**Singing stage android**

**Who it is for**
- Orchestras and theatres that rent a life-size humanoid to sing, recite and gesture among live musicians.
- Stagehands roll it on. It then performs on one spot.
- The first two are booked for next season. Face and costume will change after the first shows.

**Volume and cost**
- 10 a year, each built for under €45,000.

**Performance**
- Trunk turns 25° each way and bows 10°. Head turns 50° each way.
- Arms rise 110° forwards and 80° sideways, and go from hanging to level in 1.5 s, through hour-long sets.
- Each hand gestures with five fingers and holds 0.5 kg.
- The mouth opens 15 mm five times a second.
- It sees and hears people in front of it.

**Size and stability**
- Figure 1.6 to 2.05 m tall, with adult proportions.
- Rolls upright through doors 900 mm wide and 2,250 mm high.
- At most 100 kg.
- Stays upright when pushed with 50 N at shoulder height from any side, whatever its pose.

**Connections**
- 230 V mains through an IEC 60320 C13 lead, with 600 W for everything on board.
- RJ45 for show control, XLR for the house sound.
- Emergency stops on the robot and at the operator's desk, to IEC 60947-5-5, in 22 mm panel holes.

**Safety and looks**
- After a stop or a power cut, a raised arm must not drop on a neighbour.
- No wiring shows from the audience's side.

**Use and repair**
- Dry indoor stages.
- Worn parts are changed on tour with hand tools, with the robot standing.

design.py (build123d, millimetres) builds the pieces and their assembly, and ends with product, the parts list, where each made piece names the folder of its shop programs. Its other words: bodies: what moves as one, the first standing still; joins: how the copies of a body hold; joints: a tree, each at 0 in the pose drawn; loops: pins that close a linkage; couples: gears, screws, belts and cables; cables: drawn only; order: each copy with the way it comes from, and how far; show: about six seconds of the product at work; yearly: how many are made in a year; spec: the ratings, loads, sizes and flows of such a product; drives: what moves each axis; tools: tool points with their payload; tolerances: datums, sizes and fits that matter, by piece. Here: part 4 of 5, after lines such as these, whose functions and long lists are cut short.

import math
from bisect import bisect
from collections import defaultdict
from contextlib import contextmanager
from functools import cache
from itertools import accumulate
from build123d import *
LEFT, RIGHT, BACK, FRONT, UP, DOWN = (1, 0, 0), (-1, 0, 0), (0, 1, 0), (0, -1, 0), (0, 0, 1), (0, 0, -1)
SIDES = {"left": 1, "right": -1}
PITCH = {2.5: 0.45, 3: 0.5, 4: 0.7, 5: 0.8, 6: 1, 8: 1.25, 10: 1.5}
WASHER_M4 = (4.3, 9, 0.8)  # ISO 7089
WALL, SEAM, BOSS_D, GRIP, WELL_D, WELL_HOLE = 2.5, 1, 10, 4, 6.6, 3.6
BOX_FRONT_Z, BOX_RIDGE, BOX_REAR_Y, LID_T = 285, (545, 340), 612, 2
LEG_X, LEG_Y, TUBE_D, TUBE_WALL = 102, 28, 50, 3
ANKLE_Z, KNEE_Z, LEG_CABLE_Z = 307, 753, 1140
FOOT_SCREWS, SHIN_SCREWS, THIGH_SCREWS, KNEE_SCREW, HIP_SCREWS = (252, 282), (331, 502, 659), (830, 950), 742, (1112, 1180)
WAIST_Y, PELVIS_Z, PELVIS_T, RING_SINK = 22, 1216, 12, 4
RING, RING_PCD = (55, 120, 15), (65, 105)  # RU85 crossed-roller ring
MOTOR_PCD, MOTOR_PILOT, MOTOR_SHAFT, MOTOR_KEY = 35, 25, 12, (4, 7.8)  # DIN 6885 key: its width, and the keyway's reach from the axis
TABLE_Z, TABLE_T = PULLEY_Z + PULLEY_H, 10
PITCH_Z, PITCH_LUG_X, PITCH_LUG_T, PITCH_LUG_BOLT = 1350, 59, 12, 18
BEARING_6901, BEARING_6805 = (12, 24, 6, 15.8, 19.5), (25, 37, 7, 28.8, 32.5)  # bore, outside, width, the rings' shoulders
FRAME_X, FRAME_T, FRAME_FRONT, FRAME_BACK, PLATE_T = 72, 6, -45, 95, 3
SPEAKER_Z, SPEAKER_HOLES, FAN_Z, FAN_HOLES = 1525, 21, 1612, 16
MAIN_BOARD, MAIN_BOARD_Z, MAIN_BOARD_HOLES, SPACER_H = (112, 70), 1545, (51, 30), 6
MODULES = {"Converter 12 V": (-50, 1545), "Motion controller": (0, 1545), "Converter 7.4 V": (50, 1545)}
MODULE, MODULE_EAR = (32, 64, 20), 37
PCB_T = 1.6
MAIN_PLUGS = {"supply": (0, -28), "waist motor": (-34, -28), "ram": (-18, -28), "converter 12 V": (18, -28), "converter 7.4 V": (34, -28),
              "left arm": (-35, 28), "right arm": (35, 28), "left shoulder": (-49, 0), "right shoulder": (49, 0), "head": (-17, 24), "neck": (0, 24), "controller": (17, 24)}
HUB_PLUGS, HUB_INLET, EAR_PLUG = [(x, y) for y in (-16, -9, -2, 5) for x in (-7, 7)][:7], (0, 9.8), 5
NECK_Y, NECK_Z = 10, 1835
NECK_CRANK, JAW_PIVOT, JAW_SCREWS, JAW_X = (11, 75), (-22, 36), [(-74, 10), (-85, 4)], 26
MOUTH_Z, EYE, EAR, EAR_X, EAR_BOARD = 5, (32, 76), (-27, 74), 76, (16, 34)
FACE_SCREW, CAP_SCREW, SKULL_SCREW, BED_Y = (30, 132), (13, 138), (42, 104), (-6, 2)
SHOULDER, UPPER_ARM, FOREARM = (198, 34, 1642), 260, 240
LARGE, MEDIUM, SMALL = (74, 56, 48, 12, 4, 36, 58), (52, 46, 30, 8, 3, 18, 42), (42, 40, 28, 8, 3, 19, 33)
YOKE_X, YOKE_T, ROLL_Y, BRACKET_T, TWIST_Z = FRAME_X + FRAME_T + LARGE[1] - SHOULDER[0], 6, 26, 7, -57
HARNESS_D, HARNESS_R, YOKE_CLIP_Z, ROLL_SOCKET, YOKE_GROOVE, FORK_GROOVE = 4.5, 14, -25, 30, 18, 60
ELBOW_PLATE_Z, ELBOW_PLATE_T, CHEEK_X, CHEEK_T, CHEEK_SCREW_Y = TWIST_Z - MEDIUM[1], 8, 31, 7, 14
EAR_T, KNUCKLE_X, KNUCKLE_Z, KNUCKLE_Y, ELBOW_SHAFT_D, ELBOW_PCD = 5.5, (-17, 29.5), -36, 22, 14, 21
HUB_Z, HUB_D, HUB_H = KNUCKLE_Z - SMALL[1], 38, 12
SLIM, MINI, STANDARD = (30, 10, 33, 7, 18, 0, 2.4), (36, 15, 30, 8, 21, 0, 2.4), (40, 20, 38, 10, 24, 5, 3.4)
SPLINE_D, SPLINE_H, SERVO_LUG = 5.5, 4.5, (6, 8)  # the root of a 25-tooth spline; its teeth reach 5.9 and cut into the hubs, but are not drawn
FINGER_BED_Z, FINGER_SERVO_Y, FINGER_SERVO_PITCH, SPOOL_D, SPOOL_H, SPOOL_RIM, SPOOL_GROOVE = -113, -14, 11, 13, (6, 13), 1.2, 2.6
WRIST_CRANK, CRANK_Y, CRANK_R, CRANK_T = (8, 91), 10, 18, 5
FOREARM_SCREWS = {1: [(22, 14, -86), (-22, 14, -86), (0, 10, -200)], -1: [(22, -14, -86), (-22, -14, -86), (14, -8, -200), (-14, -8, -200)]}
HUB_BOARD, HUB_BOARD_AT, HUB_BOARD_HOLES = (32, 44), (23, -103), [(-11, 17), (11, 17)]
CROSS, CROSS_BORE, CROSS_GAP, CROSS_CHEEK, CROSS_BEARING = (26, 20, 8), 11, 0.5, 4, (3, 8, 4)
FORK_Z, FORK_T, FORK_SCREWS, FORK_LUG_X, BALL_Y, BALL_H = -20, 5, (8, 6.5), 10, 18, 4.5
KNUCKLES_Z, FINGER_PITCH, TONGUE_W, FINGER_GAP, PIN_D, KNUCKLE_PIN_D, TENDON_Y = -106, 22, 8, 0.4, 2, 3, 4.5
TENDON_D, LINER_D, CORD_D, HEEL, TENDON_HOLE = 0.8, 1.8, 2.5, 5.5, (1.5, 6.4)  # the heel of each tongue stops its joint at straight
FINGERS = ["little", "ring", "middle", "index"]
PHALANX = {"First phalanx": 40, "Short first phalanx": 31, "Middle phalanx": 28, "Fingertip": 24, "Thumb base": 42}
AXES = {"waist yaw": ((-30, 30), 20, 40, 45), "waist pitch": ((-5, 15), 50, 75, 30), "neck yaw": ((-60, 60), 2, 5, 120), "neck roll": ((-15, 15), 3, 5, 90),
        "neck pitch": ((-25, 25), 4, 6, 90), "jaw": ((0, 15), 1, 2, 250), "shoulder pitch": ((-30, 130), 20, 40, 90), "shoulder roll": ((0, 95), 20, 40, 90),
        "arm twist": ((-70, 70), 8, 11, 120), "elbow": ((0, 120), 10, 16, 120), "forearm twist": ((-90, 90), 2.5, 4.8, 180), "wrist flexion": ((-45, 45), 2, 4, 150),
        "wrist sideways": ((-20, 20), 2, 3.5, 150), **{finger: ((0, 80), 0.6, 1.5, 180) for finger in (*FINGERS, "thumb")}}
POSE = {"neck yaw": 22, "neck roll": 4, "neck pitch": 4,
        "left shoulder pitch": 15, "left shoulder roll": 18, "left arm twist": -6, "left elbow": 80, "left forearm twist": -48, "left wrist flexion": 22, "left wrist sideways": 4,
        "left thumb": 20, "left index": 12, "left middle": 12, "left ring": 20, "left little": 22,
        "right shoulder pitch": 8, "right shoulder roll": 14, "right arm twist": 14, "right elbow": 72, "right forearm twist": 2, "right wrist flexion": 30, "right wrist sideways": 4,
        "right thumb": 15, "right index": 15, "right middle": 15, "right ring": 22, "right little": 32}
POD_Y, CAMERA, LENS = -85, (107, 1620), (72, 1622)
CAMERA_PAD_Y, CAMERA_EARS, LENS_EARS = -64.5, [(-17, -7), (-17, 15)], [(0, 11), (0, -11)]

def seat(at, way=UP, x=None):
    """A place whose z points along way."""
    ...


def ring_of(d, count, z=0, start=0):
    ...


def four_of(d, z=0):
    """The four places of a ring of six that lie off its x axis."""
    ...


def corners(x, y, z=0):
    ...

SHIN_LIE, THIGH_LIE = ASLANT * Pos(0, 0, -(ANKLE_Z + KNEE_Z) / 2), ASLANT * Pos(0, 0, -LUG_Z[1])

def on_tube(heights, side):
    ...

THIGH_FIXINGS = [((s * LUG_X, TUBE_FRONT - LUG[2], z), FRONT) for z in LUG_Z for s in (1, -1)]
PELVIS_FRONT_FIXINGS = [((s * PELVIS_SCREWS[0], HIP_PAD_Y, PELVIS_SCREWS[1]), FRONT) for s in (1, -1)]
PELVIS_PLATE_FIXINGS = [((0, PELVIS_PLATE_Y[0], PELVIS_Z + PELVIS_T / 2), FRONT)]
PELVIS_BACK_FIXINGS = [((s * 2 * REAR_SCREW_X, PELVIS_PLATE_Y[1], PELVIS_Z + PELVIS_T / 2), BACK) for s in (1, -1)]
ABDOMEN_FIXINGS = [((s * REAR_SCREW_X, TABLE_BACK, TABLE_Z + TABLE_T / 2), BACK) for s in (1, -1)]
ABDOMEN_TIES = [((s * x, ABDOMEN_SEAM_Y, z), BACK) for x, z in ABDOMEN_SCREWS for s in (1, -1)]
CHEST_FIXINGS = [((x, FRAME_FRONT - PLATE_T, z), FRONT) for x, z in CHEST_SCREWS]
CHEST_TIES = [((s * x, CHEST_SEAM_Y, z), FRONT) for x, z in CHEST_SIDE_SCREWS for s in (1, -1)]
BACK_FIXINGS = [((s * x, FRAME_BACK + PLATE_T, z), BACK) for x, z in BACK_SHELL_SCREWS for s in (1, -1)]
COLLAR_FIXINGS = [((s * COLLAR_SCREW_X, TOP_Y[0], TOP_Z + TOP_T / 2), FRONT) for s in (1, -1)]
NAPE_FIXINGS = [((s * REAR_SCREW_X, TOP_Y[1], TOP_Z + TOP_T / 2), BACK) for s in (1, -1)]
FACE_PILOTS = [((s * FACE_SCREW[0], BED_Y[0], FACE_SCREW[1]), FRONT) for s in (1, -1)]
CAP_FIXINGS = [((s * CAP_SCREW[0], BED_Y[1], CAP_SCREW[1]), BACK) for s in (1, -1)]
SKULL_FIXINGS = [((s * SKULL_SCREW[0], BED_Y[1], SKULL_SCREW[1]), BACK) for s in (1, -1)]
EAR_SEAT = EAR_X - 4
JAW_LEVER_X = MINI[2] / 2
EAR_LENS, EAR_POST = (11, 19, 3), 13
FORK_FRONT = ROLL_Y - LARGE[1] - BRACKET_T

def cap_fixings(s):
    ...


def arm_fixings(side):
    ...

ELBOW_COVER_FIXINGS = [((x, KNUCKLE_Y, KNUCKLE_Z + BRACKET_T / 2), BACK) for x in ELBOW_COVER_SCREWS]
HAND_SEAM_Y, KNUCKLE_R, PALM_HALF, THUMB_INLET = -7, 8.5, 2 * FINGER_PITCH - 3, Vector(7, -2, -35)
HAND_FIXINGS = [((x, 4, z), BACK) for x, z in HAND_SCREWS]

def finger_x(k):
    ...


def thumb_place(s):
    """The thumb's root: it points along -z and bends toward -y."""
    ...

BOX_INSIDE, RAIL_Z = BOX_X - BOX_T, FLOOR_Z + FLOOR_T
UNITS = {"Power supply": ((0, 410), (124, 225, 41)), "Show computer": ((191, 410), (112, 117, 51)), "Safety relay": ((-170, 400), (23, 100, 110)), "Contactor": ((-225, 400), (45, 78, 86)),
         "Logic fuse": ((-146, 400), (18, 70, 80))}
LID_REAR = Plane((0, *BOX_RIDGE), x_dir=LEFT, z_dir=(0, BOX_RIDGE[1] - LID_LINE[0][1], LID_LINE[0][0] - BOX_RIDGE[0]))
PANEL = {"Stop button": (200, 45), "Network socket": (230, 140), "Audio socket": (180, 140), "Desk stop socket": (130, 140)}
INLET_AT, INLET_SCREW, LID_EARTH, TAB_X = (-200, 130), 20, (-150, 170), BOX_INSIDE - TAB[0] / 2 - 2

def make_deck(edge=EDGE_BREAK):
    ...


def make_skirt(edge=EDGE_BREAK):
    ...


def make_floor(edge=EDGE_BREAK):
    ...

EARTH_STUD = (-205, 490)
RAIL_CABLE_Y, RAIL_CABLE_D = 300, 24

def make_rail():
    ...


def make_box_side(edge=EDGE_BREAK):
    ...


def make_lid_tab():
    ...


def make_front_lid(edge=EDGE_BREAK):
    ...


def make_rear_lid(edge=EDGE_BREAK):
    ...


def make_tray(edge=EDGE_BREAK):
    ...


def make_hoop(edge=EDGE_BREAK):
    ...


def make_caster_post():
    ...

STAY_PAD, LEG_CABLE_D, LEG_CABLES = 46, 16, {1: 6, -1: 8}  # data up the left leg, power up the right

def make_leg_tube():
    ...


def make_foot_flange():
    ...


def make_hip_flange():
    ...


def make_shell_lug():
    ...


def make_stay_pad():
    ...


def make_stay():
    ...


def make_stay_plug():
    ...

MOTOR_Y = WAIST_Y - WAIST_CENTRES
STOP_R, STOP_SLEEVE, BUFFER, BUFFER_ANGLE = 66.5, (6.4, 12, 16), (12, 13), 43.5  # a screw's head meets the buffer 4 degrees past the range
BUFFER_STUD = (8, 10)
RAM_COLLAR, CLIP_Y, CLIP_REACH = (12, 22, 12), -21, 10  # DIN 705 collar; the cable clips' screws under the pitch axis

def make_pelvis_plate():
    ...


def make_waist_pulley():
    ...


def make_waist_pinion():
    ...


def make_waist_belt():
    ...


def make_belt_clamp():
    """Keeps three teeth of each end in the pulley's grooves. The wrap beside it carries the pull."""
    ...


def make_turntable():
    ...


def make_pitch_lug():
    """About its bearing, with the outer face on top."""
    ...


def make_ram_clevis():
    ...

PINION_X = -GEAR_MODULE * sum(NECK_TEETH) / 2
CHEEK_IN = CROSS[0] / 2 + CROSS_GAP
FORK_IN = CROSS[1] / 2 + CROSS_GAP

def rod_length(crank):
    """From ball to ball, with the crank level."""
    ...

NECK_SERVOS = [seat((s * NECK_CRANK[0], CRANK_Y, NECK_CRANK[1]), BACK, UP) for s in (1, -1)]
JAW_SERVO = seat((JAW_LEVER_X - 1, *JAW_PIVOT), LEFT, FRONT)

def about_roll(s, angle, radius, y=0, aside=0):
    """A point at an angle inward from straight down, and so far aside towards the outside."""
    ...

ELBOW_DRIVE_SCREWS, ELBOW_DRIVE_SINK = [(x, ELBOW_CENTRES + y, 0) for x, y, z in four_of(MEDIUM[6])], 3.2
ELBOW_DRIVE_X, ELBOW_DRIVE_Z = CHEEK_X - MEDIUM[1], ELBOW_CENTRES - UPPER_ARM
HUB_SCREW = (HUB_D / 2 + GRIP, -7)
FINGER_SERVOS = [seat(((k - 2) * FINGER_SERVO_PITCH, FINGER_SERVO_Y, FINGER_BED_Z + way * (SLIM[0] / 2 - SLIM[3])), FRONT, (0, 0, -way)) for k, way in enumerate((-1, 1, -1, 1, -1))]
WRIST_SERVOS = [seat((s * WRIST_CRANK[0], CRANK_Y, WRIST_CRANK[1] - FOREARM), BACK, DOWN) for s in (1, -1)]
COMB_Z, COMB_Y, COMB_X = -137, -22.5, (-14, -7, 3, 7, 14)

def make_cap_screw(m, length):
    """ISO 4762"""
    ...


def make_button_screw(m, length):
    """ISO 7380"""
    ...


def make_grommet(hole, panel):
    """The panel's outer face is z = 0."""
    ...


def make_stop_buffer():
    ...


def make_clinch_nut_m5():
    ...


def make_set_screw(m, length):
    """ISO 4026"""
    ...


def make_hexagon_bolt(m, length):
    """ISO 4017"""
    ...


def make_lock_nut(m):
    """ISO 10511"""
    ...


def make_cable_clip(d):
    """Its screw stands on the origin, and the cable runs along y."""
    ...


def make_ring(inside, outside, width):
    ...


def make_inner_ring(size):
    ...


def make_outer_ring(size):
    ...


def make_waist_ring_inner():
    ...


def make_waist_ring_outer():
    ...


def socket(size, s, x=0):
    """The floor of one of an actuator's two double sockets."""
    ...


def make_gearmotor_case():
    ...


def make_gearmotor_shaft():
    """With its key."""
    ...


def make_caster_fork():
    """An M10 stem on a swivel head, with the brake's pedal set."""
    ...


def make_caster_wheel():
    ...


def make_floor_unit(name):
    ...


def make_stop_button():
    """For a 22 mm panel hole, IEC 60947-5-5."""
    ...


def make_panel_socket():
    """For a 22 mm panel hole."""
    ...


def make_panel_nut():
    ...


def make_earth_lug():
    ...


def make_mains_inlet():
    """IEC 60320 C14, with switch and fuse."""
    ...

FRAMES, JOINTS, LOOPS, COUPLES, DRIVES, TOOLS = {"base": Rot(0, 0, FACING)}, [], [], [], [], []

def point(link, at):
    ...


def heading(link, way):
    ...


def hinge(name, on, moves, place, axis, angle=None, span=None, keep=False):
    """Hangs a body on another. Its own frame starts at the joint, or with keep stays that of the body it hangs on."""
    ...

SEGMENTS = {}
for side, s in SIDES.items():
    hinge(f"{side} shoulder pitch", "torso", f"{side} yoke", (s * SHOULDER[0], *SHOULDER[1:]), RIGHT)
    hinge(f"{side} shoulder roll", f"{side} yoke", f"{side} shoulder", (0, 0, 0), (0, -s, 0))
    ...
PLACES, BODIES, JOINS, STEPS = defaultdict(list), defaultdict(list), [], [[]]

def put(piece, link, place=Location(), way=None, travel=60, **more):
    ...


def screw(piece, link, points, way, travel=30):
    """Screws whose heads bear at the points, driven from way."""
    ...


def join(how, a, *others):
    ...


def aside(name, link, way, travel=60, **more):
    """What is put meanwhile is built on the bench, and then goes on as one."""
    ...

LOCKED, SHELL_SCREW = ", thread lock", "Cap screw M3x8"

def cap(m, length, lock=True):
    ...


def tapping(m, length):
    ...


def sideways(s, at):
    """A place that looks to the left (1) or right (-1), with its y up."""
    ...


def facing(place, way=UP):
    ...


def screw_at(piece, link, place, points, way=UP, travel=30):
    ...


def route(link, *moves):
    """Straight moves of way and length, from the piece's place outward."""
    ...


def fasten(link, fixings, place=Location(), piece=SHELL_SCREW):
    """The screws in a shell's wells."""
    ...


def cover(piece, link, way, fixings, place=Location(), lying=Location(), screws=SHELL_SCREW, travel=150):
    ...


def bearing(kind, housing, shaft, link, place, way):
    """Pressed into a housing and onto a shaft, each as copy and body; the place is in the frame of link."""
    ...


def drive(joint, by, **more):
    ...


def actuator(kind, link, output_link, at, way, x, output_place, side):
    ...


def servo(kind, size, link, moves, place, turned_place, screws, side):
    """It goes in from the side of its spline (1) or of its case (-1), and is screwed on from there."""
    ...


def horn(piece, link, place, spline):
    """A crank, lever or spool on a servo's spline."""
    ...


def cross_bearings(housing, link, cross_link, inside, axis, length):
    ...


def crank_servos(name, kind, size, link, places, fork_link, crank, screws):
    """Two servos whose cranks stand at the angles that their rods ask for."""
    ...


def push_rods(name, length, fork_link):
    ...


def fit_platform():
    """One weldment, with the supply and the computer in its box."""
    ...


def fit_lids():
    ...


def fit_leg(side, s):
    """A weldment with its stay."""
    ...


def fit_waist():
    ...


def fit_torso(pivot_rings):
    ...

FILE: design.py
def fit_shells():
    for side, s in SIDES.items():
        leg, hand = Pos(s * LEG_X, 0, 0), side.title()
        put(f"{hand} thigh back", "base", leg * THIGH_LIE.inverse(), path=route("base", (BACK, 30), (DOWN, 110), ((s, 0, 0), 200)))
        fasten("base", on_tube(THIGH_SCREWS, 1), leg)
        cover("Knee spacer", "base", FRONT, on_tube([KNEE_SCREW], -1), leg)
        cover(f"{hand} hip insert", "base", FRONT, on_tube(HIP_SCREWS, -1), leg)
        cover(f"{hand} thigh front", "base", FRONT, THIGH_FIXINGS, leg, THIGH_LIE)
        cover("Calf", "base", BACK, on_tube(SHIN_SCREWS[::2], 1), leg, SHIN_LIE, travel=100)
        cover("Shin", "base", FRONT, on_tube(SHIN_SCREWS, -1), leg, SHIN_LIE)
        cover("Heel", "base", BACK, on_tube(FOOT_SCREWS, 1), leg, travel=100)
        cover("Foot", "base", FRONT, on_tube(FOOT_SCREWS, -1), leg)
    cover("Pelvis back", "base", BACK, PELVIS_BACK_FIXINGS)
    for piece, way, fixings, screws in (("Abdomen back", BACK, ABDOMEN_FIXINGS, SHELL_SCREW), ("Abdomen front", FRONT, ABDOMEN_TIES, tapping(2.9, 16))):
        put(piece, "waist", path=route("waist", (UP, 14), (way, 150)))
        fasten("waist", fixings, piece=screws)
    cover("Pelvis front", "base", FRONT, PELVIS_PLATE_FIXINGS)
    fasten("base", PELVIS_FRONT_FIXINGS, piece=tapping(2.9, 13))
    cover("Back", "torso", BACK, BACK_FIXINGS)
    cover("Nape", "torso", BACK, NAPE_FIXINGS)
    with aside("chest", "torso", FRONT, 150):
        put("Chest", "torso")
        for name, (x, z), y, ears in (("Depth camera", CAMERA, POD_Y + WALL, CAMERA_EARS), ("Wide camera", LENS, POD_Y, LENS_EARS)):
            put(name, "torso", seat((x, y, z), FRONT, LEFT), BACK)
            screw(tapping(2.2, 6.5), "torso", [(x + u, CAMERA_PAD_Y + 2, z + v) for u, v in ears], BACK)
    fasten("torso", CHEST_FIXINGS)
    fasten("torso", CHEST_TIES, piece=tapping(2.9, 16))
    with aside("collar", "torso", FRONT, 200):
        join("glue", put("Collar", "torso"), put("Throat", "torso", way=FRONT))
    fasten("torso", COLLAR_FIXINGS)


def fit_head():
    fork = put("Cross fork", "neck", way=UP)
    screw(cap(3, 12), "neck", corners(*FORK_SCREWS, FORK_Z + FORK_T), UP)
    join("press", put("Cable bush 11x5", "neck", (0, 0, FORK_Z + FORK_T), UP, 30), fork)
    join("press", put("Cross", "neck cross", Rot(180, 0, 0), UP), put("Cable bush 11x9", "neck cross", (0, 0, CROSS[2] / 2), UP, 20))
    cross_bearings(fork, "neck", "neck cross", FORK_IN, BACK, 10)
    with aside("skull frame", "head", UP):
        frame = put("Skull frame", "head")
        for joint, other, parts in zip(("neck pitch", "neck roll"), ("neck roll", "neck pitch"), crank_servos("neck", "Neck servo", STANDARD, "head", NECK_SERVOS, "neck", NECK_CRANK, tapping(2.9, 9.5))):
            drive(joint, parts, **{"with": other})  # both servos work each of the two axes, and are rated together
        drive("jaw", parts := servo("Mini servo", MINI, "head", "jaw", JAW_SERVO, JAW_SERVO, tapping(2.2, 6.5), 1))
        horn("Jaw lever", "jaw", sideways(1, (JAW_LEVER_X, *JAW_PIVOT)), parts[1])
    cross_bearings(frame, "head", "neck cross", CHEEK_IN, LEFT, 12)
    push_rods("neck", rod_length(NECK_CRANK), "neck")
    with aside("skull", "head", UP, 220):
        join("glue", put("Skull", "head"), put("Occiput", "head", way=(0, 1, -0.5)))
    fasten("head", SKULL_FIXINGS, piece=tapping(2.9, 13))
    cover("Jaw", "jaw", FRONT, [])
    screw(tapping(2.9, 13), "jaw", [(JAW_LEVER_X + CRANK_T, *p) for p in JAW_SCREWS], LEFT, 20)
    with aside("mask", "head", FRONT, 150):
        mask = put("Mask", "head")
        for side, s in SIDES.items():
            place = sideways(s, (s * EAR_SEAT, *EAR))
            with aside(f"{side} ear", "head", (s, 0, 0), 30):
                join("glue", put(f"{side.title()} ear", "head", place.position), mask, put("Ear lens", "head", place * Pos(0, 0, 7 - EAR_LENS[2]), (s, 0, 0)))
                put("Ear light board", "head", place * Pos(0, 0, -4 - PCB_T), (-s, 0, 0))
                screw_at(tapping(2.2, 6.5), "head", place, [(0, j * EAR_POST, -4 - PCB_T) for j in (1, -1)], DOWN)
    screw(tapping(2.9, 16), "head", [(x, BED_Y[1], z) for (x, y, z), way in FACE_PILOTS], BACK, 100)
    cover("Skull cap", "head", UP, CAP_FIXINGS, screws=tapping(2.9, 13))


def fit_arm(side, s):
    yoke, shoulder, arm = f"{side} yoke", f"{side} shoulder", f"{side} upper arm"
    put("Shoulder yoke", yoke, Rot(0, 90 - 90 * s, 0), (s, 0, 0))
    screw_at(cap(4, 12), yoke, seat((s * YOKE_X, 0, 0), (s, 0, 0), BACK), ring_of(LARGE[5], 6, YOKE_T))
    put(f"Cable clip {HARNESS_D}", yoke, clip := seat((s * (YOKE_X + YOKE_T), -CLIP_REACH, YOKE_CLIP_Z), (s, 0, 0), BACK), (s, 0, 0), 20)
    screw_at(cap(3, 8), yoke, clip, [(0, 0, 2)])
    roll_face = (0, ROLL_Y - LARGE[1], 0)
    drive(f"{side} shoulder roll", actuator("Shoulder actuator", yoke, shoulder, roll_face, FRONT, about_roll(s, ROLL_SOCKET + 90, 1), seat(roll_face, FRONT, LEFT), FRONT), brake=True)
    screw_at(cap(4, 10), yoke, seat((0, ROLL_Y, 0), BACK, UP), ring_of(LARGE[6], 6, BRACKET_T - 4.2))
    with aside(f"{side} arm", shoulder, FRONT):
        put("Shoulder fork", shoulder)
        drive(f"{side} arm twist", actuator("Arm actuator", shoulder, arm, (0, 0, ELBOW_PLATE_Z), DOWN, BACK, seat((0, 0, ELBOW_PLATE_Z), DOWN, LEFT), DOWN))
        screw(cap(3, 12), shoulder, ring_of(MEDIUM[6], 6, TWIST_Z + BRACKET_T, 30), UP)
        plate = put("Elbow plate", arm, (0, 0, ELBOW_PLATE_Z), DOWN)
        screw(cap(3, 10), arm, ring_of(MEDIUM[5], 6, ELBOW_PLATE_Z - ELBOW_PLATE_T + 4), DOWN)
        join("press", put("Cable bush 9x8", arm, seat((0, 0, ELBOW_PLATE_Z - ELBOW_PLATE_T), DOWN), DOWN, 20), plate)
        fit_elbow(side)
        fit_forearm(side, s)
    screw_at(cap(4, 10), shoulder, seat(roll_face, FRONT, LEFT), ring_of(LARGE[5], 6, BRACKET_T - 4.2))
    cover(f"{side.title()} shoulder cap", shoulder, (s, 0, 0), cap_fixings(s))

def fit_elbow(side):
    arm, knuckle, forearm = f"{side} upper arm", f"{side} knuckle", f"{side} forearm"
    cheek_places = {j: sideways(j, (j * (CHEEK_X + CHEEK_T), 0, -UPPER_ARM)) for j in (1, -1)}
    cheek_screws = [(j * CHEEK_SCREW_Y, UPPER_ARM + ELBOW_PLATE_Z - ELBOW_PLATE_T / 2, -4.2) for j in (1, -1)]
    hinge(motor := f"{side} elbow motor", arm, motor, seat((ELBOW_DRIVE_X, 0, ELBOW_DRIVE_Z), RIGHT, BACK), UP)

    def cheek(j):
        """Gives the inner ring of its bearing."""
        return bearing("Bearing 6901", (put("Elbow cheek", arm, cheek_places[j]), arm), (None, knuckle), arm, cheek_places[j] * Pos(0, 0, -CHEEK_T), (-j, 0, 0))[1]

    with aside(f"{side} elbow drive", arm, LEFT, 100):
        ring = cheek(1)
        drive(f"{side} elbow", actuator("Arm actuator", arm, motor, (ELBOW_DRIVE_X, 0, ELBOW_DRIVE_Z), RIGHT, BACK, Location(), RIGHT))
        screw_at(cap(3, 10), arm, cheek_places[1] * Pos(0, 0, -ELBOW_DRIVE_SINK), ELBOW_DRIVE_SCREWS)
        pinion = put("Elbow pinion", motor, way=UP)
        screw(cap(3, 16), motor, ring_of(MEDIUM[5], 6, 10), UP)
    screw_at(cap(4, 10), arm, cheek_places[1], cheek_screws)
    with aside(f"{side} knuckle", knuckle, RIGHT, 100):
        fork = put("Elbow knuckle", knuckle)
        drive(f"{side} forearm twist", actuator("Forearm actuator", knuckle, forearm, (0, 0, HUB_Z), DOWN, LEFT, seat((0, 0, HUB_Z), DOWN, LEFT), DOWN))
        screw(cap(3, 12), knuckle, four_of(SMALL[6], KNUCKLE_Z + BRACKET_T), UP)
        join("press", put("Cable bush 16x7", knuckle, (0, 0, KNUCKLE_Z + BRACKET_T), UP, 50), fork)
        join("press", shaft := put("Elbow shaft", knuckle, seat((0, 0, 0), LEFT), LEFT, 80), fork)
        pulley = put("Elbow pulley", knuckle, place := seat((KNUCKLE_X[0], 0, 0), RIGHT), RIGHT)
        screw_at(cap(3, 12), knuckle, place, ring_of(ELBOW_PCD + 1, 4, 7, 45))
    COUPLES.append({"follows": motor, "drive": f"{side} elbow", "between": [pinion, pulley], "belt": put("Elbow belt", arm, seat((KNUCKLE_X[0] - 0.25, 0, -UPPER_ARM), RIGHT, UP), RIGHT)})
    with aside(f"{side} second cheek", arm, RIGHT):
        join("press", shaft, ring, cheek(-1))
    screw_at(cap(4, 10), arm, cheek_places[-1], cheek_screws)
    cover("Triceps shell", arm, BACK, arm_fixings(1), travel=80)
    cover("Biceps shell", arm, FRONT, arm_fixings(-1), travel=80)
    cover("Elbow cover", knuckle, DOWN, ELBOW_COVER_FIXINGS, travel=100)
    put("Forearm hub", forearm, (0, 0, HUB_Z), DOWN)
    screw(cap(3, 10), forearm, four_of(SMALL[5], HUB_Z - 4), DOWN)


def spool_ratio(finger):
    """The tendon runs straight from channel to channel across each of the three joints."""
    half = math.radians(AXES[finger][0][1] / 2)
    take_up = 3 * 2 * (KNUCKLE_R * (1 - math.cos(half)) + TENDON_Y * math.sin(half))
    return round(take_up / ((SPOOL_D + TENDON_D) / 2) / (2 * half), 1)


def fit_forearm(side, s):
    forearm, wrist, hand = f"{side} forearm", f"{side} wrist cross", f"{side} hand"
    with aside(f"{side} forearm", forearm, DOWN):
        frame, spools = put("Forearm frame", forearm), {}
        for k, (finger, place) in enumerate(zip([*FINGERS, "thumb"], FINGER_SERVOS[::s])):
            hinge(body := f"{side} {finger} spool", forearm, body, place, UP)
            drive(f"{side} {finger}", parts := servo("Finger servo", SLIM, forearm, body, place, Location(), tapping(2.2, 6.5), 1))
            spools[finger] = body, parts[1], "High spool" if k % 2 else "Low spool"
        for body, spline, piece in spools.values():
            horn(piece, body, Pos(0, 0, 1), spline)
        joints = f"{side} wrist flexion", f"{side} wrist sideways"
        for joint, other, parts in zip(joints, joints[::-1], crank_servos(f"{side} wrist", "Mini servo", MINI, forearm, WRIST_SERVOS, hand, WRIST_CRANK, tapping(2.2, 6.5))):
            drive(joint, parts, **{"with": other})  # both servos work each of the two axes, and are rated together
        put("Servo hub board", forearm, place := seat((0, *HUB_BOARD_AT), BACK, RIGHT), BACK)
        screw_at(tapping(2.2, 6.5), forearm, place, [(*p, PCB_T) for p in HUB_BOARD_HOLES])
    fasten(forearm, [((j * HUB_D / 2, 0, HUB_Z + HUB_SCREW[1]), (j, 0, 0)) for j in (1, -1)], piece=cap(3, 10))

    with aside(f"{side} hand", forearm, DOWN):
        palm = put(f"{side.title()} palm", hand)
        fork = put("Cross fork", hand, way=UP)
        screw(tapping(2.9, 13), hand, corners(*FORK_SCREWS, FORK_Z + FORK_T), UP)
        put("Cross", wrist, way=UP)
        cross_bearings(fork, hand, wrist, FORK_IN, BACK, 10)
        for finger in spools:
            name = f"{side} {finger}"
            with aside(name, f"{name} 1", DOWN, 40):
                segments = [put(SEGMENTS[name][0], f"{name} 1")]
                for n, joint in enumerate(("middle joint", "end joint"), 1):
                    segments.append(put(SEGMENTS[name][n], f"{name} {n + 1}", way=DOWN, travel=30))
                    join("press", put("Spring pin 2x16", f"{name} {n}", sideways(1, (-8, 0, -PHALANX[SEGMENTS[name][n - 1]])), LEFT, 30), segments[-2])
                    COUPLES.append({"follows": f"{name} {joint}", "drive": name, "ratio": 1, "cable": True})  # in free air; round an object each joint stops by itself
            COUPLES.append({"follows": f"{name} spool", "drive": name, "ratio": spool_ratio(finger), "cable": True})  # the mean over the range
        join("press", palm, *(put("Spring pin 3x40", hand, sideways(j, (j * 0.5, 0, KNUCKLES_Z)), (j, 0, 0), 50) for j in (1, -1)))
        join("press", palm, put("Spring pin 2x16", hand, thumb_place(s) * sideways(1, (-8, 0, 0)), facing(thumb_place(s), (s, 0, 0)), 20))
        cover(f"{side.title()} hand back", hand, BACK, HAND_FIXINGS, screws=tapping(2.9, 13), travel=50)
    cross_bearings(frame, forearm, wrist, CHEEK_IN, LEFT, 12)
    push_rods(f"{side} wrist", rod_length(WRIST_CRANK), hand)
    for piece, j in (("Outer forearm shell", 1), ("Inner forearm shell", -1)):
        cover(piece, forearm, (0, j, 0), [(at, (0, j, 0)) for at in FOREARM_SCREWS[j]], screws=tapping(2.9, 13), travel=50)
    TOOLS.append({"on": palm, "at": point(hand, (0, -20, -70)), "payload_kg": 0.5})


fit_platform()
fit_leg("left", 1)
fit_leg("right", -1)
fit_lids()
fit_torso(fit_waist())
fit_shells()
fit_head()
fit_arm("left", 1)
fit_arm("right", -1)


# ---------------------------------------------------------------- what each piece is

MADE = {
    ("mild steel S235", "black paint"): ["Floor", "Rail", "Skirt", "Deck", "Tray", "Box side", "Lid tab", "Caster post", "Front lid", "Rear lid", "Hoop",
                                         "Leg tube", "Foot flange", "Hip flange", "Shell lug", "Stay pad", "Stay", "Stay plug"],
    ("aluminium 6061-T6", "aluminium"): ["Pelvis plate", "Waist pinion", "Waist pulley", "Turntable", "Pitch lug", "Ram clevis", "Neck housing", "Neck shaft", "Neck gear", "Cross", "Crank", "Jaw lever",
                                         "Front plate", "Back plate", "Elbow plate", "Elbow cheek", "Elbow pinion", "Elbow pulley", "Forearm hub"],
    ("aluminium 6061-T6", "#1c1c1e aluminium"): ["Top plate", "Side plate", "Shoulder yoke", "Shoulder fork", "Elbow knuckle", "Cross fork"],
    ("stainless steel 303", "stainless steel"): ["Pivot pin", "Elbow shaft"],
    ("hardened shaft steel", "steel"): ["Ram bar"],
    ("brass C360", "brass"): ["Neck pinion"],
    ("acetal (POM)", "white plastic"): ["Low spool", "High spool"],
    ("acrylic", "#a8d0ff plastic"): ["Ear lens"],
    ("FR4", "green plastic"): ["Distribution board", "Servo hub board", "Ear light board"],
    ("PA12", "white paint"): ["Foot", "Heel", "Shin", "Calf", "Left thigh front", "Right thigh front", "Left thigh back", "Right thigh back", "Pelvis front", "Pelvis back", "Abdomen front", "Abdomen back",
                              "Chest", "Back", "Nape", "Throat", "Mask", "Jaw", "Skull cap", "Occiput", "Left shoulder cap", "Right shoulder cap", "Biceps shell", "Triceps shell",
                              "Outer forearm shell", "Inner forearm shell", "Left hand back", "Right hand back"],
    ("PA12", "black paint"): ["Knee spacer", "Left hip insert", "Right hip insert", "Collar", "Skull", "Left ear", "Right ear", "Elbow cover"],
    ("PA12", "white plastic"): ["First phalanx", "Short first phalanx", "Middle phalanx", "Fingertip"],
    ("PA12", "black plastic"): ["Belt clamp", "Skull frame", "Forearm frame", "Left palm", "Right palm", "Thumb base"],
}
STANDARDS = {"Cap screw": "ISO4762", "Button screw": "ISO7380", "Tapping screw": "TAPPING", "Set screw": "ISO4026", "Pin": "ISO2338", "Push rod": "ROD", "Clinch nut": "CLINCH",
             "Hexagon bolt": "ISO4017", "Lock nut": "ISO10511", "Washer": "ISO7089"}


def threads(d, depth, points, way=UP, male=False):
    return [{"male": male, "d": d, "pitch": 1.5 if d == 22 else PITCH[d], "from": [round(v, 3) for v in p], "to": [round(v, 3) for v in Vector(p) - Vector(way) * depth]} for p in points]


def bought(name, *parts):
    """Each part as piece, material, finish, grams and threads."""
    return {piece: {"bought": name, "material": material, "finish": finish, "grams": grams, **({"threads": more[0]} if more else {})} for piece, material, finish, grams, *more in parts}


def bought_actuator(kind, name, size, grams):
    d, length, flange, bore, m, front, back = size
    return bought(name, (f"{kind} case", "aluminium", "black paint", grams[0], threads(m, 9, ring_of(back, 6, -length), DOWN)), (f"{kind} output", "steel", "steel", grams[1], threads(m, 8, ring_of(front, 6))))


def bought_servo(kind, name, grams):
    return bought(name, (f"{kind} case", "aluminium", "black paint", grams - 2), (f"{kind} spline", "steel", "steel", 1.8, threads(3, 7, [(0, 0, SPLINE_H)])))


BOUGHT = {
    **bought_actuator("Shoulder actuator", "hollow strain-wave servo actuator size 17, 100:1, 24 V 100 W, with spring brake, absolute encoder and CAN driver", LARGE, (560, 160)),
    **bought_actuator("Arm actuator", "hollow strain-wave servo actuator size 11, 100:1, 24 V 50 W, with absolute encoder and CAN driver", MEDIUM, (240, 60)),
    **bought_actuator("Forearm actuator", "hollow strain-wave servo actuator size 8, 100:1, 24 V 20 W, with absolute encoder and CAN driver", SMALL, (140, 40)),
    **bought("brushless motor 24 V 100 W with planetary gearbox 50:1, keyed shaft, encoder and CAN driver", ("Gearmotor case", "steel", "steel", 640, threads(4, 10, ring_of(MOTOR_PCD, 4, 0, 45))), ("Gearmotor shaft", "steel", "steel", 40)),
    **bought("self-locking lead screw linear actuator, 24 V 100 W, 1000 N rated and 1300 N peak, stroke 25, with limit switches, encoder and CAN driver", ("Ram case", "aluminium", "black paint", 480), ("Ram rod", "steel", "chrome", 110)),
    **bought_servo("Neck servo", "bus servo 40 x 20, 12 V 20 W, 5 N m, metal gears, magnetic encoder, 25-tooth spline", 75),
    **bought_servo("Mini servo", "bus servo 36 x 15, 7.4 V 10 W, 2.5 N m, metal gears, magnetic encoder, 25-tooth spline", 42),
    **bought_servo("Finger servo", "bus servo 30 x 10, 7.4 V 5 W, 1 N m, metal gears, magnetic encoder, 25-tooth spline", 26),
    **bought("crossed-roller bearing RU85, sealed", ("Waist bearing inner ring", "steel", "steel", 400, threads(5, RING[2], ring_of(RING_PCD[0], 8, RING[2], 22.5))), ("Waist bearing outer ring", "steel", "steel", 600)),
    **bought("flanged ball bearing F693ZZ 3 x 8 x 4, extended inner ring", ("Flanged bearing inner ring", "steel", "steel", 0.4), ("Flanged bearing outer ring", "steel", "steel", 0.7)),
    **{f"Spring pin {size}": {"bought": f"slotted spring pin ISO 8752 {size}", "material": "spring steel", "finish": "blackened steel", "grams": grams} for size, grams in (("2x16", 0.25), ("3x40", 1.4))},
    **{f"Grommet {size}": {"bought": f"cable grommet {size}", "material": "rubber", "finish": "black rubber", "grams": 1.2} for size in ("24x2", "24x7", "16x5.5")},
    **{f"Cable bush {size}": {"bought": f"ribbed push-in cable bush {size}", "material": "rubber", "finish": "black rubber", "grams": 0.8} for size in ("9x8", "11x5", "11x9", "16x7")},
    **{f"Cable clip {d}": {"bought": f"P-clip for a {d} mm cable", "material": "PA6", "finish": "black plastic", "grams": 0.8} for d in (HARNESS_D, *LEG_CABLES.values())},
    **bought("shaft collar DIN 705 A12", ("Shaft collar", "steel", "steel", 24, threads(6, 5, [(0, RAM_COLLAR[1] / 2, 0)], BACK))),
    **bought("steel spacer sleeve 6.4 x 12 x 16", ("Stop sleeve", "steel", "steel", 10)),
    **bought("rubber-sleeved stop buffer 12 x 13 on a steel stud M8 x 10, class 8.8", ("Stop buffer", "steel", "black rubber", 9, threads(*BUFFER_STUD, [(0, 0, 0)], male=True))),
    **bought("ball link M3", ("Link ball", "steel", "steel", 1.2), ("Link eye", "PA6", "black plastic", 0.6, threads(3, 8.5, [(15, 0, 0)], LEFT))),
    **bought("high-torque toothed belt 5M-15 HP, open length 370", ("Waist belt", "rubber", "black rubber", 22)),
    **bought("high-torque toothed belt 340-5M-12 HP", ("Elbow belt", "rubber", "black rubber", 16)),
    **bought("swivel caster 50 mm with brake, stem M10 x 15, 40 kg", ("Caster fork", "steel", "chrome", 130, threads(10, 15, [(0, 0, 15)], male=True)), ("Caster wheel", "PA6", "light grey plastic", 35)),
    **bought("enclosed power supply, 230 V to 24 V 600 W, with fan", ("Power supply", "aluminium", "aluminium", 950)),
    **bought("fanless computer, 24 V 40 W", ("Show computer", "aluminium", "black paint", 750)),
    **bought("two-channel safety relay, 24 V 2 W", ("Safety relay", "PA6", "yellow plastic", 190)),
    **bought("contactor, coil 24 V 3 W, contacts 32 A", ("Contactor", "PA6", "grey plastic", 380)),
    **bought("fuse holder with fuse 5 A, 24 V", ("Logic fuse", "PA6", "grey plastic", 55)),
    **bought("cased DC converter, 24 V to 12 V 10 A", ("Converter 12 V", "aluminium", "aluminium", 80)),
    **bought("cased DC converter, 24 V to 7.4 V 20 A", ("Converter 7.4 V", "aluminium", "aluminium", 90)),
    **bought("motion controller with Ethernet, USB hub, CAN, servo bus and audio amplifier, 24 V 12 W", ("Motion controller", "aluminium", "black paint", 60)),
    **bought("latching emergency stop switch 22 mm, two break contacts, 24 V", ("Stop button", "PA6", "red plastic", 60, threads(22, 14, [(0, 0, 0)], male=True))),
    **bought("RJ45 panel socket 22 mm", ("Network socket", "PA6", "black plastic", 20, threads(22, 14, [(0, 0, 0)], male=True))),
    **bought("XLR panel socket 22 mm", ("Audio socket", "zinc", "black paint", 25, threads(22, 14, [(0, 0, 0)], male=True))),
    **bought("four-pole panel socket 22 mm", ("Desk stop socket", "zinc", "black paint", 25, threads(22, 14, [(0, 0, 0)], male=True))),
    **bought("panel nut M22 x 1.5", ("Panel nut", "PA6", "black plastic", 2, threads(22, 5, [(0, 0, 5)]))),
    **bought("mains inlet IEC 60320 C14 with switch and fuse, 230 V 6.3 A", ("Mains inlet", "PA6", "black plastic", 35)),
    **bought("ring terminal M4 for the earth wire", ("Earth lug", "brass", "tin", 1.5)),
    **bought("fan 40 x 10, 24 V 1.5 W", ("Fan", "PBT-GF30", "black plastic", 15)),
    **bought("loudspeaker 50 mm, 4 ohm 5 W", ("Loudspeaker", "steel", "black paint", 95)),
    **bought("depth camera with microphones, USB, 5 V 2 W", ("Depth camera", "aluminium", "black paint", 60)),
    **bought("wide-angle camera 15 mm, USB, 5 V 1 W", ("Wide camera", "aluminium", "black paint", 8)),
    **bought("hexagon spacer M3 x 6, male and female", ("Board spacer", "brass", "brass", 1, threads(3, 5, [(0, 0, SPACER_H)]) + threads(3, PLATE_T, [(0, 0, 0)], male=True))),
    **{f"Bearing {n} {ring} ring": {"bought": f"BEARING {n}"} for n in (6805, 6901) for ring in ("inner", "outer")},
    **{piece: {"bought": STANDARDS[kind] + " " + size} for piece in PLACES for kind, _, size in [piece.removesuffix(LOCKED).rpartition(" ")] if kind in STANDARDS},
}


# ---------------------------------------------------------------- cables and tendons

CABLES = []


def cable(d, *runs, finish="black rubber"):
    """Each run is a body and its points; a point may carry its direction as a fourth item."""
    marks = [(link, Vector(point(link, p[:3])), p[3:] and Vector(heading(link, p[3]))) for link, *points in runs for p in points]
    through = []
    for k, (link, at, way) in enumerate(marks):
        before, after = at - marks[max(k - 1, 0)][1], marks[min(k + 1, len(marks) - 1)][1] - at
        way = way or sum((v.normalized() for v in (before, after) if v.length), Vector()).normalized()
        through.append([link, [round(v, 2) for v in at], [round(v, 3) for v in way]])
    CABLES.append({"d": d, "finish": finish, "through": through})


def on(place, at, way):
    return *(place * Pos(at)).position, facing(place, way)


def terminal(name, x, way):
    (u, v), (width, depth, height) = UNITS[name]
    return u + x, v + depth / 2 - 9, RAIL_Z + 0.8 * height, way


def module(name, x, way=DOWN):
    u, z = MODULES[name]
    return u + x, FRAME_BACK - 0.8 * MODULE[2], z + MODULE[1] / 2 - 9, way


def plug(name, way):
    x, y = MAIN_PLUGS[name]
    return -x, FRAME_BACK + PLATE_T + SPACER_H + PCB_T + 4, MAIN_BOARD_Z + y, way


def up_the_leg(s):
    x = s * LEG_X
    return [(x, RAIL_CABLE_Y, 196, DOWN), (x, RAIL_CABLE_Y - 36, 160, FRONT), (x, LEG_Y + 36, 160, FRONT), (x, LEG_Y, 196, UP), (x + s * 8, LEG_Y, LEG_CABLE_Z - 32, UP),
            (x - s * 24, LEG_Y, LEG_CABLE_Z, (-s, 0, 0)), (s * 42, LEG_Y + 2, LEG_CABLE_Z + 8), (s * 9, LEG_Y, 1200, UP)]


def clipped(s):
    """Through the waist, and through the clip that takes the cable's weight and pull."""
    x, y, z = s * (PITCH_LUG_X - LEG_CABLES[s] / 2 - 1.3), WAIST_Y + CLIP_REACH, PITCH_Z + CLIP_Y
    return "waist", (s * 9, LEG_Y, TABLE_Z, UP), (x, y, z - 5, UP), (x, y, z + 5, UP)


def wire_platform():
    rear = lambda at, depth, way=DOWN: on(LID_REAR.location, (*at, -depth), way)
    cable(7, ("base", rear(INLET_AT, 26), (-165, 528, 208, LEFT), (-125, 545, 208), (-78, 572, 188, (1, 0, -0.4)), (-48, 540, 168, FRONT), terminal("Power supply", -48, FRONT)))
    cable(3, ("base", rear((INLET_AT[0] - 8, INLET_AT[1] + 14), 26), (-206, 536, 166), (EARTH_STUD[0], EARTH_STUD[1] + 16, RAIL_Z + 2.2, FRONT)), finish="green rubber")
    cable(3, ("base", rear((INLET_AT[0] + 8, INLET_AT[1] + 14), 26), rear((-175, 140), 46, LEFT), rear((-154, 132), 22, UP), rear((LID_EARTH[0], LID_EARTH[1] - 16), LID_T + 2.2, BACK)), finish="green rubber")
    cable(7, ("base", terminal("Power supply", -12, BACK), (-30, 548, 190), (-70, 548, 222, RIGHT), (-170, 505, 238), (-214, 472, 216), terminal("Contactor", 10, FRONT)))
    cable(4, ("base", terminal("Power supply", 8, BACK), (-12, 548, 205), (-70, 520, 245), (-135, 470, 222), terminal("Logic fuse", 0, FRONT)))
    cable(3, ("base", terminal("Logic fuse", -4, BACK), (-150, 462, 199, BACK), (-157, 476, 211, UP), (-164, 462, 223, FRONT), terminal("Safety relay", 6, FRONT)))
    cable(3, ("base", terminal("Logic fuse", 4, BACK), (-142, 440, 200, BACK), (-120, 460, 208, LEFT), (116, 488, 208, LEFT), (152, 478, 184), terminal("Show computer", -37, FRONT)))
    cable(3, ("base", terminal("Safety relay", 2.2, BACK), (-125, 492, 255), (0, 500, 262, LEFT), (100, 505, 222), rear(PANEL["Desk stop socket"], 30, UP)))
    cable(4, ("base", terminal("Safety relay", -2, BACK), (-135, 480, 262), (0, 478, 280, LEFT), (165, 478, 270, LEFT), rear(PANEL["Stop button"], 46, UP)))
    cable(3, ("base", terminal("Safety relay", -6.5, BACK), (-176.5, 454, 223, BACK), (-200, 472, 216, RIGHT), terminal("Contactor", 0, FRONT)))
    cable(5, ("base", terminal("Show computer", 28, BACK), rear(PANEL["Network socket"], 30, UP)))
    cable(4, ("base", terminal("Show computer", -22, BACK), rear(PANEL["Audio socket"], 30, UP)))
    cable(LEG_CABLES[-1], ("base", terminal("Contactor", -10, BACK), (-235, 472, 236, UP), (-222, 440, 268, FRONT), (-160, 345, 268), (-110, 305, 235), *up_the_leg(-1)),
          clipped(-1), ("torso", (-34, 54, 1390), (-4, 86, 1445), (0, 109.6, 1495, UP), plug("supply", UP)))
    cable(LEG_CABLES[1], ("base", terminal("Show computer", 0, BACK), (190, 494, 200, UP), (184, 465, 228, FRONT), (140, 345, 245), (108, 305, 228), *up_the_leg(1)),
          clipped(1), ("torso", (34, 30, 1410), (10, 34, 1500, UP), (10, 34, 1570, UP), (10, 56, 1594, BACK), module("Motion controller", 10)))


def wire_torso():
    cable(5, ("torso", plug("waist motor", DOWN), (34, 108, 1492), (24, 78, 1435), (6, 34, 1350)), ("waist", (0, 10, 1275, DOWN)), ("base", (0, 10, 1180, DOWN), (0, -12, 1140), (0, MOTOR_Y + 20, 1142, FRONT)))
    cable(4, ("torso", plug("ram", DOWN), (18, 108, 1492), (14, 70, 1430), (6, 20, 1360)), ("ram case", (0, 17, 40, FRONT)))
    for name, s in (("12 V", -1), ("7.4 V", 1)):
        x = -MAIN_PLUGS[f"converter {name}"][0]
        cable(5, ("torso", plug(f"converter {name}", DOWN), (x, 109.6, 1497, DOWN), (x, 88, 1476, FRONT), (x, 56, 1510, UP), (s * 44, 44, 1572, UP), (s * 48, 61, 1592, BACK), module(f"Converter {name}", 0)))
    cable(3, ("torso", plug("controller", BACK), (-20, 120, 1580, UP), (-29, 100, 1597, FRONT), (-20, 80, 1594), module("Motion controller", -10)))
    cable(3, ("torso", module("Motion controller", -5, UP), (-12, 80, 1608), (-33, 94, 1616), (-20, 104, 1616, LEFT)))
    cable(3, ("torso", module("Motion controller", -2, UP), (-2, 58, 1592, FRONT), (0, -40, 1580, FRONT), (0, -60, 1564, DOWN), (0, -60, SPEAKER_Z + 22, DOWN)))
    cable(3, ("torso", module("Motion controller", 2, UP), (8, 55, 1598), (28, -40, 1592, FRONT), (48, -56, 1594, LEFT), (88, -50, 1600), (CAMERA[0], CAMERA_PAD_Y + 2, 1600, FRONT)))
    cable(3, ("torso", module("Motion controller", 6, UP), (14, 55, 1604), (48, -20, 1624), (64, -46, 1626), (LENS[0], CAMERA_PAD_Y + 2, LENS[1], FRONT)))
    cable(3, ("torso", plug("neck", BACK), (-8, 122, 1582), (-36, 112, 1606), (-42, 90, 1620), (-44, 74, 1650), (-45, 62, 1672, UP), (-45, 54, 1694), (PINION_X, NECK_Y + 30, 1704, FRONT)))
    up_the_neck = lambda x: (("torso", (x, NECK_Y, 1655, UP)), ("neck", (x, 0, -140, UP), (x, 0, -22, UP)), ("neck cross", (x, 0, 0, UP)))
    cable(4, ("torso", plug("head", BACK), (22, 123, 1584), (30, 100, 1604, FRONT), (14, 40, 1626)), *up_the_neck(1.5),
          ("head", (-3, -10, 24), (-5, -10, 42, UP), (-NECK_CRANK[0], -20, NECK_CRANK[1] - STANDARD[3], UP)))
    cable(3, ("head", (-14, -22, 105, UP), (0, -22, 118, LEFT), (14, -22, 105, DOWN)))
    cable(3, ("torso", plug("head", BACK), (20, 126, 1586), (29, 100, 1608, FRONT), (10, 40, 1627)), *up_the_neck(-2),
          ("head", (-6.5, -10, 23), (-20, -10, JAW_PIVOT[1], RIGHT), (-36, -22, JAW_PIVOT[1], FRONT), (-23, -34, JAW_PIVOT[1], LEFT), (-16, -34, JAW_PIVOT[1], LEFT)))
    ear_back = EAR_SEAT - 4 - PCB_T
    cable(3, ("head", (-16, -42, JAW_PIVOT[1], RIGHT), (-40, -34, 52), (-ear_back, EAR[0], EAR[1] - EAR_PLUG, RIGHT)))
    cable(3, ("head", (-ear_back, EAR[0], EAR[1] + EAR_PLUG, LEFT), (0, -38, 78, LEFT), (ear_back, EAR[0], EAR[1] - EAR_PLUG, LEFT)))


def wire_shoulder(side, s):
    """The cap's dome sweeps the yoke from above to 45 degrees short of straight down. The harness goes round under it to the roll drive,
    and on through that drive's bore, so that rolling the arm only twists it."""
    yoke, shoulder, out, r = f"{side} yoke", f"{side} shoulder", (s, 0, 0), HARNESS_R
    (y, z), large, medium = SHOULDER[1:], socket(LARGE, 1), socket(MEDIUM, 1)
    radial = lambda angle, radius, y, way, aside=0: (*about_roll(s, angle, radius, y, aside), about_roll(s, angle, way))
    socket_y, clip_x, clip_end = ROLL_Y - LARGE[1] - large[2] - 1, YOKE_X + YOKE_T + HARNESS_D / 2 + 1.3, YOKE_CLIP_Z - 5
    rear, front, twist_z = ROLL_Y + BRACKET_T - HARNESS_D / 2, FORK_FRONT + HARNESS_D / 2, ELBOW_PLATE_Z - medium[2]
    cable(4, ("torso", plug(f"{side} shoulder", out), (s * 72, 109, 1546), (s * 94, 78, 1556), (s * 97, 44, 1576), (s * (SHOULDER[0] + YOKE_X + large[2]), y, z - large[1], UP)))
    cable(HARNESS_D, ("torso", plug(f"{side} arm", UP), (s * 36, 109, 1592), (s * 40, 88, 1616), (s * 46, 56, 1636), (s * 70, y, z, out)),
          (yoke, (s * (YOKE_X - 5), 0, -2, out), (s * (clip_x - 1), 0, -12, (s * 0.3, 0, -1)), (s * clip_x, 0, YOKE_CLIP_Z + 5, DOWN), (s * clip_x, 0, clip_end, DOWN),
           (s * (clip_x + r), 1.5, clip_end - r, (s, 0.2, 0)), (-s * 30, 4, clip_end - r, (s, 0.25, 0)), radial(ROLL_SOCKET, 40.5, socket_y, -1, 3), radial(ROLL_SOCKET, large[1], socket_y, -1, 3)))
    cable(HARNESS_D, (yoke, radial(ROLL_SOCKET, large[1], socket_y, 1, -3.5), radial(ROLL_SOCKET, 38, socket_y, 1, -3.5), (*about_roll(s, 26.5, 51.5, 17.5), (s * 0.47, 1, -0.32)),
                      radial(YOKE_GROOVE, 37.5, rear, -1), radial(YOKE_GROOVE, r - 1, rear, -1), (*about_roll(s, YOKE_GROOVE, -1, rear - r), FRONT)),
          (shoulder, (*about_roll(s, FORK_GROOVE, -3, front + r), FRONT), radial(FORK_GROOVE, r - 3, front, 1), radial(FORK_GROOVE, 33, front, 1), (-s * 38, -30.5, -32, (-s * 0.2, 0.6, -1)),
           (-s * 39, -9.5, -48, (0, 1, -0.9)), (-s * (medium[1] + 2 + r), -3, twist_z + r - 2, (s * 0.15, 0.1, -1)), (-s * (medium[1] + 2), -3, twist_z, out), (-s * medium[1], -3, twist_z, out)))


def wire_arm(side, s):
    """One harness, plugged through from drive to drive. Its crimped contacts go into their plugs after it is threaded."""
    shoulder, arm, knuckle, forearm = (f"{side} {link}" for link in ("shoulder", "upper arm", "knuckle", "forearm"))
    out, inward, medium, small = (s, 0, 0), (-s, 0, 0), socket(MEDIUM, 1), socket(SMALL, 1)
    elbow_socket = ELBOW_DRIVE_X - medium[2]
    cable(HARNESS_D, (shoulder, (s * medium[1], 3, ELBOW_PLATE_Z - medium[2], out), (s * 39, 3, -57, UP), (s * 24, 1, -42.5, inward), (s * 14, 0, -42.5, inward), (0, 0, -57, DOWN)),
          (arm, (0, 0, -108, DOWN), (2, 15, -123, BACK), (4, 32, -142, DOWN), (7, 32, -182, DOWN), (10, 18, -197, FRONT), (elbow_socket, 3, -182, UP), (elbow_socket, 3, ELBOW_DRIVE_Z - medium[1], UP)))
    cable(4, (arm, (elbow_socket, -3, ELBOW_DRIVE_Z - medium[1], DOWN), (elbow_socket, -3, -200, DOWN), (12, 7, -234)),
          (knuckle, (10, 17, 4), (10, 33, -34, DOWN), (3, small[1], HUB_Z - small[2], FRONT)))
    cable(4, (knuckle, (0, -small[1], HUB_Z - small[2], FRONT), (0, -21, HUB_Z - small[2], FRONT), (0, -35, -35, UP), (0, -18, -20, BACK), (0, 0, -35, DOWN)),
          (forearm, (0, -1.5, HUB_Z - 4, DOWN), (0, 12, -93, BACK), (0, HUB_BOARD_AT[0], HUB_BOARD_AT[1] + HUB_INLET[1], BACK)))
    starts = [(p.position.X, 15, FINGER_BED_Z - SLIM[0] / 2, DOWN) for p in FINGER_SERVOS] + [(j * 4, CRANK_Y - 2, WRIST_CRANK[1] - FOREARM + MINI[3], UP) for j in (1, -1)]
    for start, (x, height) in zip(starts, (HUB_PLUGS[k] for k in (3, 1, 4, 0, 2, 6, 5))):
        u, z, j = start[0], HUB_BOARD_AT[1] + height, math.copysign(1, start[0])
        if abs(u) < WRIST_CRANK[0]:
            way = start, (0.7 * u, 22, -134, BACK), (-x / 2 + u / 3, 34, -124, UP)
        else:  # round the board's side, clear of the wrist's cranks
            way = (u, 15, FINGER_BED_Z + SLIM[0] / 2, UP), (0.4 * u + 12 * j, 19.5, -93.5), (19 * j, 28, -100), (12 * j, 34, z + 5)
        cable(1.2, (forearm, *way, (-x, HUB_BOARD_AT[0] + PCB_T + 2, z, FRONT)))


def string_hand(side, s):
    """A tendon from its spool bends each finger. A shock cord along its back opens it: stretched to 6 N and glued in each segment, it gives each joint a spring of its own.
    From the comb to the palm the tendon runs in a PTFE liner of 1 mm bore, which is flared at both ends after it is threaded."""
    forearm, hand = f"{side} forearm", f"{side} hand"
    for k, (finger, place, comb) in enumerate(zip([*FINGERS, "thumb"], FINGER_SERVOS[::s], COMB_X[::s])):
        name = f"{side} {finger}"
        along = lambda y, z: [(f"{name} {n}", (0, y, z, DOWN), (0, y, 9 - PHALANX[piece], DOWN)) for n, piece in enumerate(SEGMENTS[name], 1)]
        root_place = thumb_place(s) if finger == "thumb" else Pos(s * finger_x(k), 0, KNUCKLES_Z)
        down = facing(place.inverse(), DOWN)
        rim = math.copysign(SPOOL_D / 2 + 0.5, (comb - place.position.X or s) * down.X)
        x, y, z = ring_of(5, 5, start=162 + 72 * k)[0]
        palm = [(s * (THUMB_INLET.X + 2), THUMB_INLET.Y - 2, THUMB_INLET.Z - 1, (s, -1, 0.3))] if finger == "thumb" else [(s * finger_x(k) * 0.85, -4, -64)]
        lined = [(forearm, (comb, COMB_Y, COMB_Z + 2, DOWN), (comb * 0.6, COMB_Y, -176, DOWN), (comb * 0.4, -11, -204)), (f"{side} wrist cross", (s * x, y, 0, DOWN)),
                 (hand, (s * x, y, FORK_Z - 6, DOWN), *palm, on(root_place, (0, -TENDON_Y, 13 if finger == "thumb" else 19), DOWN), on(root_place, (0, -TENDON_Y, 10), DOWN))]
        cable(TENDON_D, (f"{name} spool", (0, rim, SPOOL_H[k % 2] - 1.5, down)), *lined, *along(-TENDON_Y, -7), finish="white plastic")
        cable(LINER_D, *lined, finish="white plastic")
        cable(CORD_D, (hand, on(root_place, (0, TENDON_Y, 16), DOWN), on(root_place, (0, TENDON_Y, 10), DOWN)), *along(TENDON_Y, 0))


wire_platform()
wire_torso()
for pair in SIDES.items():
    wire_shoulder(*pair)
    wire_arm(*pair)
    string_hand(*pair)


SHOW = [((0, -3, -10, 0, -12, 14), (30, 55, 35, 45, -10, -15, 8, 3), (30, 55, 35, 45, -10, -15, 8, 3)),
        ((22, 0, 35, -8, -6, 3), (20, 70, 60, 105, -70, -20, -10, 3), (10, 16, 5, 25, -50, 10, -8, 35)),
        ((-20, 9, -35, 8, 12, 13), (12, 20, 0, 30, -60, 10, 10, 35), (85, 30, 20, 40, 20, -20, 10, 5)),
        ((0, 2, 0, 0, 0, 5), (35, 25, 5, 95, -15, 15, 0, 45), (35, 25, 5, 95, -15, 15, 0, 45))]


def pose(seconds, trunk=(), *arms):
    names = list(AXES)
    angles = dict(zip(names, trunk))
    for side, (*joints, curl) in zip(SIDES, arms):
        angles |= {f"{side} {name}": v for name, v in zip(names[6:], (*joints, curl, curl, curl, curl, curl / 4))}
    return {"move": {d["joint"]: angles[d["joint"]] - POSE.get(d["joint"], 0) if angles else 0 for d in DRIVES}, "seconds": seconds}


if __name__ == "__main__":
    assembly = Compound(children=[
        *[at * make_floor() for at in PLACES["Floor"]],  # Floor
        *[at * make_rail() for at in PLACES["Rail"]],  # Rail
        *[at * make_skirt() for at in PLACES["Skirt"]],  # Skirt
        *[at * make_deck() for at in PLACES["Deck"]],  # Deck
        *[at * make_tray() for at in PLACES["Tray"]],  # Tray
        *[at * make_box_side() for at in PLACES["Box side"]],  # Box side
        *[at * make_lid_tab() for at in PLACES["Lid tab"]],  # Lid tab
        *[at * make_caster_post() for at in PLACES["Caster post"]],  # Caster post
        *[at * make_grommet(24, 7) for at in PLACES["Grommet 24x7"]],  # Grommet 24x7
        *[at * make_grommet(24, 2) for at in PLACES["Grommet 24x2"]],  # Grommet 24x2
        *[at * make_caster_fork() for at in PLACES["Caster fork"]],  # Caster fork
        *[at * make_caster_wheel() for at in PLACES["Caster wheel"]],  # Caster wheel
        *[at * make_floor_unit("Power supply") for at in PLACES["Power supply"]],  # Power supply
        *[at * make_cap_screw(4, 6) for at in PLACES["Cap screw M4x6"]],  # Cap screw M4x6
        *[at * make_floor_unit("Show computer") for at in PLACES["Show computer"]],  # Show computer
        *[at * make_floor_unit("Safety relay") for at in PLACES["Safety relay"]],  # Safety relay
        *[at * make_floor_unit("Contactor") for at in PLACES["Contactor"]],  # Contactor
        *[at * make_floor_unit("Logic fuse") for at in PLACES["Logic fuse"]],  # Logic fuse
        *[at * make_earth_lug() for at in PLACES["Earth lug"]],  # Earth lug
        *[at * make_hoop() for at in PLACES["Hoop"]],  # Hoop
        *[at * make_clinch_nut_m5() for at in PLACES["Clinch nut M5"]],  # Clinch nut M5
        *[at * make_button_screw(5, 8) for at in PLACES["Button screw M5x8"]],  # Button screw M5x8
        *[at * make_leg_tube() for at in PLACES["Leg tube"]],  # Leg tube
        *[at * make_foot_flange() for at in PLACES["Foot flange"]],  # Foot flange
        *[at * make_hip_flange() for at in PLACES["Hip flange"]],  # Hip flange
        *[at * make_shell_lug() for at in PLACES["Shell lug"]],  # Shell lug
        *[at * make_stay_pad() for at in PLACES["Stay pad"]],  # Stay pad
        *[at * make_stay() for at in PLACES["Stay"]],  # Stay
        *[at * make_stay_plug() for at in PLACES["Stay plug"]],  # Stay plug
        *[at * make_grommet(16, 5.5) for at in PLACES["Grommet 16x5.5"]],  # Grommet 16x5.5
        *[at * make_cap_screw(10, 20) for at in PLACES["Cap screw M10x20, thread lock"]],  # Cap screw M10x20, thread lock
        *[at * make_front_lid() for at in PLACES["Front lid"]],  # Front lid
        *[at * make_rear_lid() for at in PLACES["Rear lid"]],  # Rear lid
        *[at * make_stop_button() for at in PLACES["Stop button"]],  # Stop button
        *[at * make_panel_nut() for at in PLACES["Panel nut"]],  # Panel nut
        *[at * make_panel_socket() for at in PLACES["Network socket"]],  # Network socket
        *[at * make_panel_socket() for at in PLACES["Audio socket"]],  # Audio socket
        *[at * make_panel_socket() for at in PLACES["Desk stop socket"]],  # Desk stop socket
        *[at * make_mains_inlet() for at in PLACES["Mains inlet"]],  # Mains inlet
        *[at * make_button_screw(3, 10) for at in PLACES["Button screw M3x10"]],  # Button screw M3x10
        *[at * make_lock_nut(3) for at in PLACES["Lock nut M3"]],  # Lock nut M3
        *[at * make_button_screw(4, 10) for at in PLACES["Button screw M4x10"]],  # Button screw M4x10
        *[at * make_lock_nut(4) for at in PLACES["Lock nut M4"]],  # Lock nut M4

        *[at * make_button_screw(4, 8) for at in PLACES["Button screw M4x8"]],  # Button screw M4x8
        *[at * make_pelvis_plate() for at in PLACES["Pelvis plate"]],  # Pelvis plate
        *[at * make_cap_screw(6, 20) for at in PLACES["Cap screw M6x20, thread lock"]],  # Cap screw M6x20, thread lock
        *[at * make_gearmotor_case() for at in PLACES["Gearmotor case"]],  # Gearmotor case
        *[at * make_gearmotor_shaft() for at in PLACES["Gearmotor shaft"]],  # Gearmotor shaft
        *[at * make_ring(*WASHER_M4) for at in PLACES["Washer M4"]],  # Washer M4
        *[at * make_hexagon_bolt(4, 20) for at in PLACES["Hexagon bolt M4x20, thread lock"]],  # Hexagon bolt M4x20, thread lock
        *[at * make_waist_pinion() for at in PLACES["Waist pinion"]],  # Waist pinion
        *[at * make_set_screw(4, 6) for at in PLACES["Set screw M4x6, thread lock"]],  # Set screw M4x6, thread lock
        *[at * make_waist_ring_outer() for at in PLACES["Waist bearing outer ring"]],  # Waist bearing outer ring
        *[at * make_waist_ring_inner() for at in PLACES["Waist bearing inner ring"]],  # Waist bearing inner ring
        *[at * make_cap_screw(5, 16) for at in PLACES["Cap screw M5x16, thread lock"]],  # Cap screw M5x16, thread lock
        *[at * make_stop_buffer() for at in PLACES["Stop buffer"]],  # Stop buffer
        *[at * make_waist_pulley() for at in PLACES["Waist pulley"]],  # Waist pulley
        *[at * make_waist_belt() for at in PLACES["Waist belt"]],  # Waist belt
        *[at * make_turntable() for at in PLACES["Turntable"]],  # Turntable
        *[at * make_ring(*STOP_SLEEVE) for at in PLACES["Stop sleeve"]],  # Stop sleeve
        *[at * make_cap_screw(6, 25) for at in PLACES["Cap screw M6x25, thread lock"]],  # Cap screw M6x25, thread lock
        *[at * make_pitch_lug() for at in PLACES["Pitch lug"]],  # Pitch lug
        *[at * make_ram_clevis() for at in PLACES["Ram clevis"]],  # Ram clevis
        *[at * make_outer_ring(BEARING_6901) for at in PLACES["Bearing 6901 outer ring"]],  # Bearing 6901 outer ring
        *[at * make_inner_ring(BEARING_6901) for at in PLACES["Bearing 6901 inner ring"]],  # Bearing 6901 inner ring
        *[at * make_cap_screw(5, 40) for at in PLACES["Cap screw M5x40, thread lock"]],  # Cap screw M5x40, thread lock
        *[at * make_belt_clamp() for at in PLACES["Belt clamp"]],  # Belt clamp
        *[at * make_cap_screw(3, 12) for at in PLACES["Cap screw M3x12, thread lock"]],  # Cap screw M3x12, thread lock
        *[at * make_cable_clip(6) for at in PLACES["Cable clip 6"]],  # Cable clip 6
